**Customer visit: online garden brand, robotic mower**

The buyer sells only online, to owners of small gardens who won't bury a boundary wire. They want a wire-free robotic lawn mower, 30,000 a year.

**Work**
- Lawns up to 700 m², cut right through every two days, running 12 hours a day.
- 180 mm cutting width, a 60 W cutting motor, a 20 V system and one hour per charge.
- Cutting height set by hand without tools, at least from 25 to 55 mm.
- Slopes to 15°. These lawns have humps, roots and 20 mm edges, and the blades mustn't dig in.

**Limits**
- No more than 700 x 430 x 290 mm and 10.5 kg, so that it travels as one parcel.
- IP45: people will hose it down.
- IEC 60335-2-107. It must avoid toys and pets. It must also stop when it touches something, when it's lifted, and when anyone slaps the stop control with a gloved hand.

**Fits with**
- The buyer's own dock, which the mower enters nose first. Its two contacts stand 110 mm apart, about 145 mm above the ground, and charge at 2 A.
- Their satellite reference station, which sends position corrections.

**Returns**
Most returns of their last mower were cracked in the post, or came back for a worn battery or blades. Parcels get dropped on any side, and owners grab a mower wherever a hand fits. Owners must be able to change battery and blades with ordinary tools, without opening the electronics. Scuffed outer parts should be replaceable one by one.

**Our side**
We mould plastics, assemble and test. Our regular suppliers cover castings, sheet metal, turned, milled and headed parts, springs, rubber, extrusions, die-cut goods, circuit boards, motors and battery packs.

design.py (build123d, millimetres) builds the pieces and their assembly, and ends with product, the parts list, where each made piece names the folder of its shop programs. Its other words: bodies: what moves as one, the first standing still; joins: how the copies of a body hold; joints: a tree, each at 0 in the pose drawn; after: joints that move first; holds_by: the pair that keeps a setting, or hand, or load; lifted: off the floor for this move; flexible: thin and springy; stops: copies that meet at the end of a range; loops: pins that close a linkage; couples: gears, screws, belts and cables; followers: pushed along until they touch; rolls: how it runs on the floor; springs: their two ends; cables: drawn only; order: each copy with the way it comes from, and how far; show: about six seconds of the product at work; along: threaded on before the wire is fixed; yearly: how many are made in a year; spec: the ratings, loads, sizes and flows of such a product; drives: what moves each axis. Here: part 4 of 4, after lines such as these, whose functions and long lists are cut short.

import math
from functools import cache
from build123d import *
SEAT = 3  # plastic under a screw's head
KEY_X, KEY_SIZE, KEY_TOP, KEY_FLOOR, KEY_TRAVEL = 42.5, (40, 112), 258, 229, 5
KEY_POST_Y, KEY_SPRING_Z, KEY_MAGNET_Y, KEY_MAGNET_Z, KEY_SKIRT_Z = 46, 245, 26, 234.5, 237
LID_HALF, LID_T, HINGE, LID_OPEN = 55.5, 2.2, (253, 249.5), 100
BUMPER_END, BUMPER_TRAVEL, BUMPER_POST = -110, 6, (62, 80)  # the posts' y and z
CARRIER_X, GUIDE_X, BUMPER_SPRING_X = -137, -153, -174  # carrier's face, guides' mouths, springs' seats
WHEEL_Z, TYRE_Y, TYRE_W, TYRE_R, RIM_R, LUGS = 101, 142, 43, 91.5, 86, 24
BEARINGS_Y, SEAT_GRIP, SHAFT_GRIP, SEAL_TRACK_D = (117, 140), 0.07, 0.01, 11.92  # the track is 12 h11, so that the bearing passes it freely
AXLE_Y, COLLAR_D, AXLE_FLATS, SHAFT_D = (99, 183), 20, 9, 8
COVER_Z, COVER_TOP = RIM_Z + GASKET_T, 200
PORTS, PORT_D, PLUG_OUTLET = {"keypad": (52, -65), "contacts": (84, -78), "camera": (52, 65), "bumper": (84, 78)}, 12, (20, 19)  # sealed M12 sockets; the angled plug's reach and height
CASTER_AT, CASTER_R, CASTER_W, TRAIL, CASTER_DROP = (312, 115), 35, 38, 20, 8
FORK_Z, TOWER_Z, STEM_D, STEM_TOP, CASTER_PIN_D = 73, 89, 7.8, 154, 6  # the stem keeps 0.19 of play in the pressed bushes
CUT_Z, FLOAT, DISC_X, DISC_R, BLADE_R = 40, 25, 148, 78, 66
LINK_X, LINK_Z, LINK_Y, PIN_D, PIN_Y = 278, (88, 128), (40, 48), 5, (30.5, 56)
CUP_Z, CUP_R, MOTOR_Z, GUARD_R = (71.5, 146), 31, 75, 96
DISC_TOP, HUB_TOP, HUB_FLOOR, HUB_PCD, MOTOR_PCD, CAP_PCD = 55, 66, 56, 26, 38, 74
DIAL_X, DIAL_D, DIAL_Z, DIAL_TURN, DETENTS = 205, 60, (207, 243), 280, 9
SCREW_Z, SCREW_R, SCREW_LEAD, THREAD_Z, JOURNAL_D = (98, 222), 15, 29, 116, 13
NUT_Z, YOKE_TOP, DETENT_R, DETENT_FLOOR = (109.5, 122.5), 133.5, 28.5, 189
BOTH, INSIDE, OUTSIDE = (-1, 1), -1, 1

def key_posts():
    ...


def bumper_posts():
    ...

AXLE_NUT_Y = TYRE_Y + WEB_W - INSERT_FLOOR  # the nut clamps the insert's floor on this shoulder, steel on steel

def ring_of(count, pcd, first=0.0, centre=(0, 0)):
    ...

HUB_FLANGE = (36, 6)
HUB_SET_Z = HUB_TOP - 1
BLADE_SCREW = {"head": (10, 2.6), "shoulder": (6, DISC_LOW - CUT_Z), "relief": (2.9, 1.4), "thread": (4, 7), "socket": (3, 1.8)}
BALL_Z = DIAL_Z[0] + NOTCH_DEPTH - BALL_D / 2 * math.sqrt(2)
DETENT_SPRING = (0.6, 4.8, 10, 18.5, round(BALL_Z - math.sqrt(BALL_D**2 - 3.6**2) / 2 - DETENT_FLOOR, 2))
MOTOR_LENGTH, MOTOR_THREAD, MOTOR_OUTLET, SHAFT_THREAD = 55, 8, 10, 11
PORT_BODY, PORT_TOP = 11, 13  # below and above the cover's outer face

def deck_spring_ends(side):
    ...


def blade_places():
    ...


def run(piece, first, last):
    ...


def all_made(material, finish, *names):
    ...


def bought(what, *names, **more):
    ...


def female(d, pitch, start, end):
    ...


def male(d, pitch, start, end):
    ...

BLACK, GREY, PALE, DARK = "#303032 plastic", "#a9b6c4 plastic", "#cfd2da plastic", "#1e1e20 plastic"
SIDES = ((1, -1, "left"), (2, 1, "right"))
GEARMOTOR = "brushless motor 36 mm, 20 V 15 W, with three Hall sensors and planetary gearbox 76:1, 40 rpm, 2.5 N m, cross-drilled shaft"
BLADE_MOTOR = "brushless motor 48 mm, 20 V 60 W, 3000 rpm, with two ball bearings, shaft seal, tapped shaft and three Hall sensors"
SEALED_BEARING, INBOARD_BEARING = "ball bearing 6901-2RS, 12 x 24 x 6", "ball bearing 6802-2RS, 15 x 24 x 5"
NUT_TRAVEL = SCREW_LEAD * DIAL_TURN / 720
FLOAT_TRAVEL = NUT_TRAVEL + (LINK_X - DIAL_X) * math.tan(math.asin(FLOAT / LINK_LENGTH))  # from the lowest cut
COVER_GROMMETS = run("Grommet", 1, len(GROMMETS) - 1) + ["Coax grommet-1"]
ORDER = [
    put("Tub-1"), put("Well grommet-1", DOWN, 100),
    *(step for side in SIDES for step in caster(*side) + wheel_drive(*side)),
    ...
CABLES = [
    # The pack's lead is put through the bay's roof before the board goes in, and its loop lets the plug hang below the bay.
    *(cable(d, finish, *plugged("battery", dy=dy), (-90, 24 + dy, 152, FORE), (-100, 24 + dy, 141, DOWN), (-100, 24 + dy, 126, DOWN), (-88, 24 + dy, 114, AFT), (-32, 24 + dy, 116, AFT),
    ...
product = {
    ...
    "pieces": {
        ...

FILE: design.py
        **all_made("PC", "#2a2c32 clear", "Lid", "Camera window"),
        **all_made("ABS", "#4468b4 plastic", "Dial", "Keypad frame"),
        **all_made("ABS", DARK, "Dial cap", "Keypad tray", "Hall case"),
        "Keypad film": {"folder": "keypad_film", "material": "PET", "finish": "#3c4644 plastic", "flexible": True},
        **all_made("PP-GF30", DARK, "Tub"),
        **all_made("PP-GF30", "#a4b4cc plastic", "Wheel hub"),
        **all_made("PC-ABS", "#4a4c50 plastic", "Inner cover"),
        **all_made("PA6-GF30", DARK, "Hatch", "Bumper carrier", "Motor mount", "Caster fork", "Deck bracket", "Deck link", "Motor cup", "Cup cap"),
        **all_made("PBT-GF30", DARK, "Disc"),
        **all_made("PP", DARK, "Guard", "Caster wheel half"),
        **all_made("TPE", "#262626 rubber", "Tyre"),
        **all_made("acetal (POM)", "white plastic", "Height screw"),
        **all_made("PA6", "#d8d2bc plastic", "Height nut", "Lift yoke"),
        **all_made("foam", "#9a9a9a foam", "Gasket", "Hatch gasket", "Keypad gasket"),
        **all_made("phosphor bronze", "nickel", "Charging contact"),
        **all_made("stainless steel 420", "stainless steel", "Blade"),
        **all_made("stainless steel 304", "stainless steel", "Caster stem", "Caster pin", "Link pin", "Guide pin", "Key spring", "Bumper spring", "Detent spring", "Deck spring"),
        **all_made("FR4", "green", "Main board", "Keypad board", "Hall board"),
        **all_made("cold-heading steel C10C", "zinc steel", "Hub insert"),
        "Axle": {"folder": "axle", "material": "stainless steel 303", "finish": "stainless steel",
                 "threads": [male(8, 1.25, (0, 0, AXLE_Y[1]), (0, 0, AXLE_NUT_Y + 2))]},
        "Disc hub": {"folder": "disc_hub", "material": "aluminium 6061-T6", "finish": "anodised aluminium",
                     "threads": [female(4, 0.7, (*spot, DISC_TOP), (*spot, DISC_TOP + HUB_FLANGE[1])) for spot in ring_of(3, HUB_PCD, 60)] + [female(4, 0.7, (9, 0, HUB_SET_Z), (SHAFT_D / 2, 0, HUB_SET_Z))]},
        "Blade screw": {"folder": "blade_screw", "material": "stainless steel 304", "finish": "stainless steel",
                        "threads": [male(4, 0.7, (0, 0, -BLADE_SCREW["shoulder"][1] - BLADE_SCREW["thread"][1]), (0, 0, -BLADE_SCREW["shoulder"][1] - BLADE_SCREW["relief"][1]))]},
        **bought(GEARMOTOR, "Gearmotor", finish="steel", material="steel", grams=500),
        **bought(GEARMOTOR, "Gearmotor shaft", finish="steel", material="steel", grams=11),
        **bought(BLADE_MOTOR, "Blade motor", finish="aluminium", material="aluminium", grams=290, threads=[female(4, 0.7, (*spot, MOTOR_Z), (*spot, MOTOR_Z + MOTOR_THREAD)) for spot in ring_of(6, MOTOR_PCD)]),
        **bought(BLADE_MOTOR, "Blade rotor", finish="steel", material="steel", grams=130, threads=[female(4, 0.7, (0, 0, HUB_FLOOR), (0, 0, HUB_FLOOR + SHAFT_THREAD))]),
        **bought("lithium-ion battery pack 20 V 4 Ah, 5S2P 18650, with protection board, thermistor and keyed plug", "Battery", finish="#24509a plastic", material="ABS", grams=600),
        **bought("camera module, sealed IP67, wide angle, USB, 5 V 1 W", "Camera", finish="black plastic", material="ABS", grams=18),
        **bought("vision computer module 5 V 4 W with Wi-Fi, Bluetooth and heat spreader", "Vision computer", finish="aluminium", material="aluminium", grams=85),
        **bought("RTK GNSS receiver module 5 V 0.7 W", "RTK receiver", finish="green", material="FR4", grams=15),
        **bought("dual-band GNSS antenna, IP67", "RTK antenna", finish="white plastic", material="ABS", grams=60),
        **bought("shaft seal 12 x 25 x 5 NBR", "Lip seal", finish="black rubber", material="rubber NBR", grams=4),
        **bought("flanged plain bush 8 x 10 x 10", "Caster bush", finish="#d8c88c plastic", material="acetal (POM)", grams=1),
        **bought("sealing grommet IP67 for a 3 mm cable, 9 mm hole, 3 mm wall", "Coax grommet", finish="black rubber", material="rubber EPDM", grams=1),
        **bought("sealing grommet IP67 for a 4 mm cable, 9 mm hole, 3 mm wall", "Grommet", finish="black rubber", material="rubber EPDM", grams=1),
        **bought("sealing grommet IP67 for a 5 mm cable, 9 mm hole, 3 mm wall", "Well grommet", finish="black rubber", material="rubber EPDM", grams=1),
        **bought("sealing grommet IP67 for a 5 mm cable, 9 mm hole, 4 mm wall", "Cup grommet", finish="black rubber", material="rubber EPDM", grams=1),
        **bought("panel socket M12 x 1, IP67, with O-ring and leads; coded A, T, D and B", "Panel socket", finish="nickel", material="brass", grams=12, threads=[male(PORT_D, 1, (0, 0, PORT_TOP), (0, 0, -SEAT))]),
        **bought("lock nut M12 x 1 for panel sockets, 15 across flats", "Socket nut", finish="nickel", material="brass", grams=2, threads=[female(PORT_D, 1, (0, 0, 0), (0, 0, 3))]),
        **bought("angled plug M12 x 1, IP67, moulded on its cable; coded A, T, D and B", "Plug", finish="black plastic", material="PA6", grams=12, threads=[female(PORT_D, 1, (0, 0, 7), (0, 0, PORT_TOP))]),
        **bought("polyurethane potting resin", "Potting", finish="black plastic", material="resin", grams=1.2),
        **bought("self-adhesive membrane vent 19 mm, IP67", "Vent", finish="white plastic", material="PET", grams=0.2),
        **bought("wide washer DIN 9021 M3, stainless", "Key washer", finish="stainless steel", material="stainless steel 304", grams=0.4),
        **bought("wide washer DIN 9021 M4, stainless", "Bumper washer", finish="stainless steel", material="stainless steel 304", grams=1),
        **bought("wide washer DIN 9021 M8, stainless", "Wheel washer", finish="stainless steel", material="stainless steel 304", grams=6),
        **bought("circlip DIN 471 12 x 1", "Circlip", finish="blackened steel", material="spring steel", grams=0.5),
        **bought(SEALED_BEARING, "Bearing outer ring", finish="steel", material="steel", grams=7),
        **bought(SEALED_BEARING, "Bearing inner ring", finish="steel", material="steel", grams=4),
        **bought(INBOARD_BEARING, "Inboard outer ring", finish="steel", material="steel", grams=4),
        **bought(INBOARD_BEARING, "Inboard inner ring", finish="steel", material="steel", grams=3),
        **bought("ORING 58x2", "Mount seal", "Cup seal"), **bought("ORING 20x2", "Chimney seal"), **bought("ORING 47x2", "Motor seal"),
        # These are thread-forming screws for plastics, of the tapping screws' sizes
        **bought("TAPPING 4.2x13", "Mount screw", "Bracket screw", "Dial screw", "Carrier screw", "Tail screw", "Shell screw", finish="stainless steel"),
        **bought("TAPPING 3.5x13", "Cover screw", "Hatch screw", "Wheel cover screw", "Fender screw", "Panel screw", "Spine screw", finish="stainless steel"),
        **bought("TAPPING 2.9x9.5", "Board screw", "Computer screw", "Receiver screw", "Antenna screw", "Hall screw", "Cap screw", "Contact screw", "Key screw", "Hinge screw", "Bezel screw", "Trim screw", finish="stainless steel"),
        **bought("TAPPING 2.9x13", "Gearmotor screw"), **bought("TAPPING 2.9x13", "Keypad screw", finish="stainless steel"), **bought("NYLON M3", "Sealing washer"), **bought("TAPPING 2.2x6.5", "Camera screw"),
        # Machine screws, set screws and blade screws carry a locking patch
        **bought("ISO7380 M4x8", "Disc screw", "Bumper screw", finish="stainless steel"), **bought("ISO7380 M4x10", "Motor screw", finish="stainless steel"), **bought("ISO7380 M4x12", "Guard screw", "Hub screw", finish="stainless steel"),
        **bought("ISO7380 M3x8", "Rain pin", finish="stainless steel"), **bought("ISO10511 M3", "Rain pin nut", finish="stainless steel"),
        **bought("grooved pin ISO 8742 3 x 18", "Drive pin", finish="steel", material="steel", grams=1), **bought("ISO4026 M4x5", "Hub set screw", finish="stainless steel"),
        **bought("ISO7040 M8", "Wheel nut", finish="stainless steel"), **bought("DIN6799 6", "Stem clip", finish="stainless steel"), **bought("DIN6799 4", "Guide clip", finish="stainless steel"),
        **bought("MAGNET 6x3", "Magnet"), **bought("MAGNET 8x4", "Key magnet", "Bumper magnet"), **bought("INSERT M4x6", "Blade insert", "Bumper insert"), **bought("BALL 5", "Detent ball", finish="stainless steel"),
    },
    "bodies": {
        "chassis": ["Tub-1"],
        **{f"{name} wheel": [f"{piece}-{n}" for piece in ("Gearmotor shaft", "Drive pin", "Axle", "Inboard inner ring", "Bearing inner ring", "Circlip", "Hub insert", "Wheel hub", "Tyre", "Wheel cover", "Wheel washer", "Wheel nut", "Wheel cap")]
           + run("Wheel cover screw", 4 * n - 3, 4 * n) for n, _, name in SIDES},
        **{f"{name} fork": [f"{piece}-{n}" for piece in ("Caster fork", "Caster stem", "Stem clip", "Magnet", "Caster pin")] for n, _, name in SIDES},
        **{f"{name} caster wheel": run("Caster wheel half", 2 * n - 1, 2 * n) for n, _, name in SIDES},
        "upper link": ["Deck link-1"], "lower link": ["Deck link-2"],
        "deck": ["Motor cup-1", "Motor seal-1", "Cup seal-1", "Cup cap-1", "Cup grommet-1", "Blade motor-1", "Guard-1", *run("Cap screw", 1, 4), *run("Motor screw", 1, 3), *run("Guard screw", 1, 3), *run("Link pin", 5, 8)],
        "disc": ["Blade rotor-1", "Disc hub-1", "Hub screw-1", "Hub set screw-1", "Disc-1", *run("Disc screw", 1, 3), *run("Blade insert", 1, 3), *run("Blade screw", 1, 3)],
        **{f"blade {n}": [f"Blade-{n}"] for n in (1, 2, 3)},
        "dial": ["Dial-1", "Dial screw-1", "Dial cap-1", "Height screw-1"], "nut": ["Height nut-1"], "yoke": ["Lift yoke-1", *run("Link pin", 9, 10)], "detent": ["Detent ball-1"],
        "bumper": ["Front bumper-1", "Bumper magnet-1", *run("Bumper insert", 1, 2), *run("Bumper washer", 1, 2), *run("Bumper screw", 1, 2)],
        "key": ["Stop key-1", *run("Key magnet", 1, 2), *run("Key washer", 1, 2), *run("Key screw", 1, 2)], "lid": ["Lid-1"],
    },
    "joins": [
        *([f"{a}-{n}", f"{b}-{n}", how] for n in (1, 2) for a, b, how in (
            ("Inboard outer ring", "Motor mount", "press"), ("Bearing outer ring", "Motor mount", "press"), ("Inboard inner ring", "Axle", "press"), ("Bearing inner ring", "Axle", "press"),
            ("Drive pin", "Gearmotor shaft", "press"), ("Hub insert", "Wheel hub", "press"), ("Guide clip", "Guide pin", "snap"),
            ("Lip seal", "Motor mount", "press"), ("Tyre", "Wheel hub", "overmould"), ("Wheel cap", "Wheel cover", "snap"), ("Caster stem", "Caster fork", "press"),
            ("Caster pin", "Caster fork", "press"), ("Magnet", "Caster stem", "glue"), ("Stem clip", "Caster stem", "snap"), ("Circlip", "Axle", "snap"))),
        *([f"Caster wheel half-{k}", f"Caster wheel half-{k + 1}", "weld"] for k in (1, 3)),  # by ultrasound, on a ridge of 0.4 that melts away
        *([name, "Tub-1", "press"] for name in run("Caster bush", 1, 4)),
        ["Well grommet-1", "Tub-1", "snap"], ["Cup grommet-1", "Motor cup-1", "snap"], *([name, "Inner cover-1", "snap"] for name in COVER_GROMMETS), ["Vent-1", "Inner cover-1", "glue"],
        *([name, "Deck bracket-1", "press"] for name in run("Link pin", 1, 4) + run("Guide pin", 1, 2)),
        *([name, "Motor cup-1", "press"] for name in run("Link pin", 5, 8)),
        *([name, "Disc-1", "press"] for name in run("Blade insert", 1, 3)), *([name, "Front bumper-1", "press"] for name in run("Bumper insert", 1, 2)),  # knurled, and melted in hot
        *([name, "Spine-1", "glue"] for name in ("Keypad film-1", "Keypad frame-1")),
        ["Camera window-1", "Camera bezel-1", "glue"], ["Bumper magnet-1", "Front bumper-1", "glue"], *([name, "Stop key-1", "glue"] for name in run("Key magnet", 1, 2)), ["Dial cap-1", "Dial-1", "snap"],
        *([f"Potting-{n}", f"{piece}-{n}", "glue"] for n in (1, 2, 3) for piece in ("Hall case", "Hall board")), *([name, "Keypad tray-1", "snap"] for name in run("Grommet", 3, 4)),
        ["Hatch gasket-1", "Hatch-1", "glue"], ["Keypad gasket-1", "Keypad tray-1", "glue"], *([name, "Lift yoke-1", "press"] for name in run("Link pin", 9, 10)),
    ],
    "joints": [
        *({"name": f"{name} wheel", "type": "hinge", "on": "chassis", "moves": f"{name} wheel", "at": [0, side * BEARINGS_Y[1], WHEEL_Z], "axis": [0, -1, 0]} for _, side, name in SIDES),
        *({"name": f"{name} swivel", "type": "turn-slide", "on": "chassis", "moves": f"{name} fork", "at": [CASTER_AT[0], side * CASTER_AT[1], TOWER_Z], "axis": [0, 0, -1],
           "range": [0, CASTER_DROP], "lifted": True, "holds_by": "load"} for _, side, name in SIDES),
        *({"name": f"{name} caster", "type": "hinge", "on": f"{name} fork", "moves": f"{name} caster wheel", "at": [CASTER_AT[0] + TRAIL, side * CASTER_AT[1], CASTER_R], "axis": [0, -1, 0]} for _, side, name in SIDES),
        {"name": "dial", "type": "hinge", "on": "chassis", "moves": "dial", "at": [DIAL_X, 0, COVER_TOP], "axis": [0, 0, -1], "range": [-DIAL_TURN / 2, DIAL_TURN / 2], "holds_by": ["Detent ball-1", "Dial-1"], "after": {"deck float": 0}},
        {"name": "detent", "type": "slide", "on": "chassis", "moves": "detent", "at": [DIAL_X + DETENT_R, 0, BALL_Z], "axis": [0, 0, 1], "range": [-1.5, 0]},
        {"name": "height nut", "type": "slide", "on": "chassis", "moves": "nut", "at": [DIAL_X, 0, THREAD_Z], "axis": [0, 0, 1], "range": [-NUT_TRAVEL, NUT_TRAVEL]},
        # The deck floats from any setting up to the same stop; the range is that from the lowest cut
        {"name": "deck float", "type": "slide", "on": "nut", "moves": "yoke", "at": [DIAL_X, 0, LINK_Z[1]], "axis": [0, 0, 1], "range": [0, FLOAT_TRAVEL], "holds_by": "load", "after": {"dial": -DIAL_TURN / 2}},
        {"name": "deck lift", "type": "hinge", "on": "chassis", "moves": "upper link", "at": [LINK_X, 0, LINK_Z[1]], "axis": [0, 1, 0]},
        {"name": "deck pivot", "type": "hinge", "on": "upper link", "moves": "deck", "at": [DISC_X, 0, LINK_Z[1]], "axis": [0, 1, 0]},
        {"name": "lower link", "type": "hinge", "on": "chassis", "moves": "lower link", "at": [LINK_X, 0, LINK_Z[0]], "axis": [0, 1, 0]},
        {"name": "disc", "type": "hinge", "on": "deck", "moves": "disc", "at": [DISC_X, 0, MOTOR_Z], "axis": [0, 0, 1]},
        *({"name": f"blade {n}", "type": "hinge", "on": "disc", "moves": f"blade {n}", "at": list(place.position), "axis": [0, 0, 1]} for n, place in enumerate(blade_places(), 1)),
        {"name": "bumper", "type": "slide", "on": "chassis", "moves": "bumper", "at": [GUIDE_X, 0, BUMPER_POST[1]], "axis": [1, 0, 0], "range": [0, BUMPER_TRAVEL]},
        {"name": "stop key", "type": "slide", "on": "chassis", "moves": "key", "at": [KEY_X, 0, KEY_FLOOR], "axis": [0, 0, -1], "range": [0, KEY_TRAVEL]},
        {"name": "lid", "type": "hinge", "on": "chassis", "moves": "lid", "at": [HINGE[0], 0, HINGE[1]], "axis": [0, 1, 0], "range": [0, LID_OPEN], "holds_by": "hand"},
    ],
    "loops": [{"between": ["lower link", "deck"], "at": [DISC_X, 0, LINK_Z[0]], "axis": [0, 1, 0]},
              {"between": ["upper link", "yoke"], "type": "slot", "along": [1, 0, 0], "at": [DIAL_X, 0, LINK_Z[1]], "axis": [0, 1, 0]}],
    "couples": [{"follows": "height nut", "drive": "dial", "ratio": SCREW_LEAD / 360, "between": ["Height nut-1", "Height screw-1"]}],
    "followers": [{"joint": "detent", "between": ["Detent ball-1", "Dial-1"], "toward": 1}],
    "stops": [
        *({"joint": "dial", "at": s * DIAL_TURN / 2, "between": ["Dial-1", "Inner cover-1"]} for s in BOTH),
        *({"joint": f"{name} swivel.slide", "at": at, "between": [f"{piece}-{n}", f"Caster bush-{2 * n - upper}"]} for n, _, name in SIDES for at, piece, upper in ((0, "Caster fork", 0), (CASTER_DROP, "Stem clip", 1))),
        {"joint": "deck float", "at": 0, "between": ["Lift yoke-1", "Height nut-1"]}, {"joint": "deck float", "at": FLOAT_TRAVEL, "between": ["Cup cap-1", "Tub-1"]},
        {"joint": "bumper", "at": 0, "between": ["Bumper washer-1", "Bumper carrier-1"]}, {"joint": "bumper", "at": BUMPER_TRAVEL, "between": ["Front bumper-1", "Bumper carrier-1"]},
        {"joint": "stop key", "at": 0, "between": ["Key washer-1", "Spine-1"]}, {"joint": "stop key", "at": KEY_TRAVEL, "between": ["Stop key-1", "Spine-1"]},
        {"joint": "lid", "at": 0, "between": ["Lid-1", "Spine-1"]}, {"joint": "lid", "at": LID_OPEN, "between": ["Lid-1", "Spine-1"]},
    ],
    "springs": [
        *({"copy": f"Key spring-{n}", "from": ["chassis", [*spot, KEY_FLOOR]], "to": ["key", [*spot, KEY_SPRING_Z]]} for n, spot in enumerate(key_posts(), 1)),
        *({"copy": f"Bumper spring-{n}", "from": ["bumper", [BUMPER_SPRING_X, *spot]], "to": ["chassis", [GUIDE_X, *spot]]} for n, spot in enumerate(bumper_posts(), 1)),
        *({"copy": f"Deck spring-{n}", "from": ["chassis", list(a)], "to": ["deck", list(b)]} for n, (a, b) in enumerate(map(deck_spring_ends, BOTH), 1)),
        {"copy": "Detent spring-1", "from": ["chassis", [DIAL_X + DETENT_R, 0, DETENT_FLOOR]], "to": ["detent", [DIAL_X + DETENT_R, 0, DETENT_FLOOR + DETENT_SPRING[4]]]},
    ],
    "rolls": {"along": [-1, 0, 0], "wheels": [*([f"{name} wheel", f"Tyre-{n}"] for n, _, name in SIDES), *([f"{name} caster", *run("Caster wheel half", 2 * n - 1, 2 * n)] for n, _, name in SIDES)]},
    "drives": [
        *({"joint": f"{name} wheel", "by": [f"Gearmotor-{n}", f"Gearmotor shaft-{n}"], "rated": 2.5, "peak": 6, "speed": 240} for n, _, name in SIDES),
        {"joint": "disc", "by": ["Blade motor-1", "Blade rotor-1"], "rated": 0.18, "peak": 0.35, "speed": 18000},
    ],
    # Rails: the pack gives 20 V through a 15 A fuse (red, black and the thermistor's wire). The dock charges it with 2 A through the contacts' 2-core cable, a 3 A fuse,
    # a switch that the controller opens outside 5 to 40 C and when the pack is full, and a silicon diode. In the dock, the logic is fed from the contacts.
    # On the main board: 20 V, 5.2 A (peak 11.1 A) for the bridges, precharged and then switched by the 16 A stop relay, and measured behind it; braking current returns to the pack through a diode;
    # 12 V, 0.1 A for gates and coil; 5 V, 2 A for computer, camera, receiver, buzzer and the motors' Hall sensors; 3.3 V, 0.2 A for logic, and through a 0.35 A fuse each for keypad and sensors.
    # Each wheel motor (1 A, peak 2.4 A) and the blade motor (3.2 A, peak 6.3 A) has its own three-phase bridge with a current trip, which also brakes it, and one 8-core cable for phases and Hall sensors.
    # The power key latches the 12, 5 and 3.3 V rails on. Each of the stop key's two Hall sensors lets the relay's coil draw only while it sees its magnet at rest:
    # a pressed key, a lost magnet, a broken core or a pulled plug cuts the drives. They, the keys, the display and the rain pins come through the keypad's 9-core cable.
    # Lift and bump sensors go to analogue inputs by 3-core cables; computer and receiver to serial ports by 4-core cables; the camera to the computer by USB; the antenna to the receiver by coax.
    # Keypad, contacts, camera and bump sensor plug into sealed sockets on the inner cover. At the boards every cable ends in a keyed plug, which isn't drawn
    "cables": CABLES,
    "order": ORDER,
    "show": [
        {"move": {"lid": 80}, "seconds": 0.8}, {"move": {"dial": -DIAL_TURN * 3 / 8, "deck float": 0}, "seconds": 1}, {"move": {"lid": 0}, "seconds": 0.6},
        {"move": {"roll": 350, "disc": 1440, "deck float": 14}, "seconds": 1.2, "steady": True}, {"move": {"roll": 700, "disc": 2880, "deck float": 0}, "seconds": 1.2, "steady": True},
        {"move": {"bumper": BUMPER_TRAVEL}, "seconds": 0.2},
        {"move": {"bumper": 0, "roll": 500, "disc": 3960, "left swivel.turn": 180, "right swivel.turn": 180}, "seconds": 1.1},
        {"move": {"stop key": KEY_TRAVEL}, "seconds": 0.2}, {"move": {"stop key": 0}, "seconds": 0.2},
    ],
    "spec": {"size": [620, 390, 260], "grams": 9200, "volts": 20, "watts": 60, "ip": 45, "run_hours": 1},
}
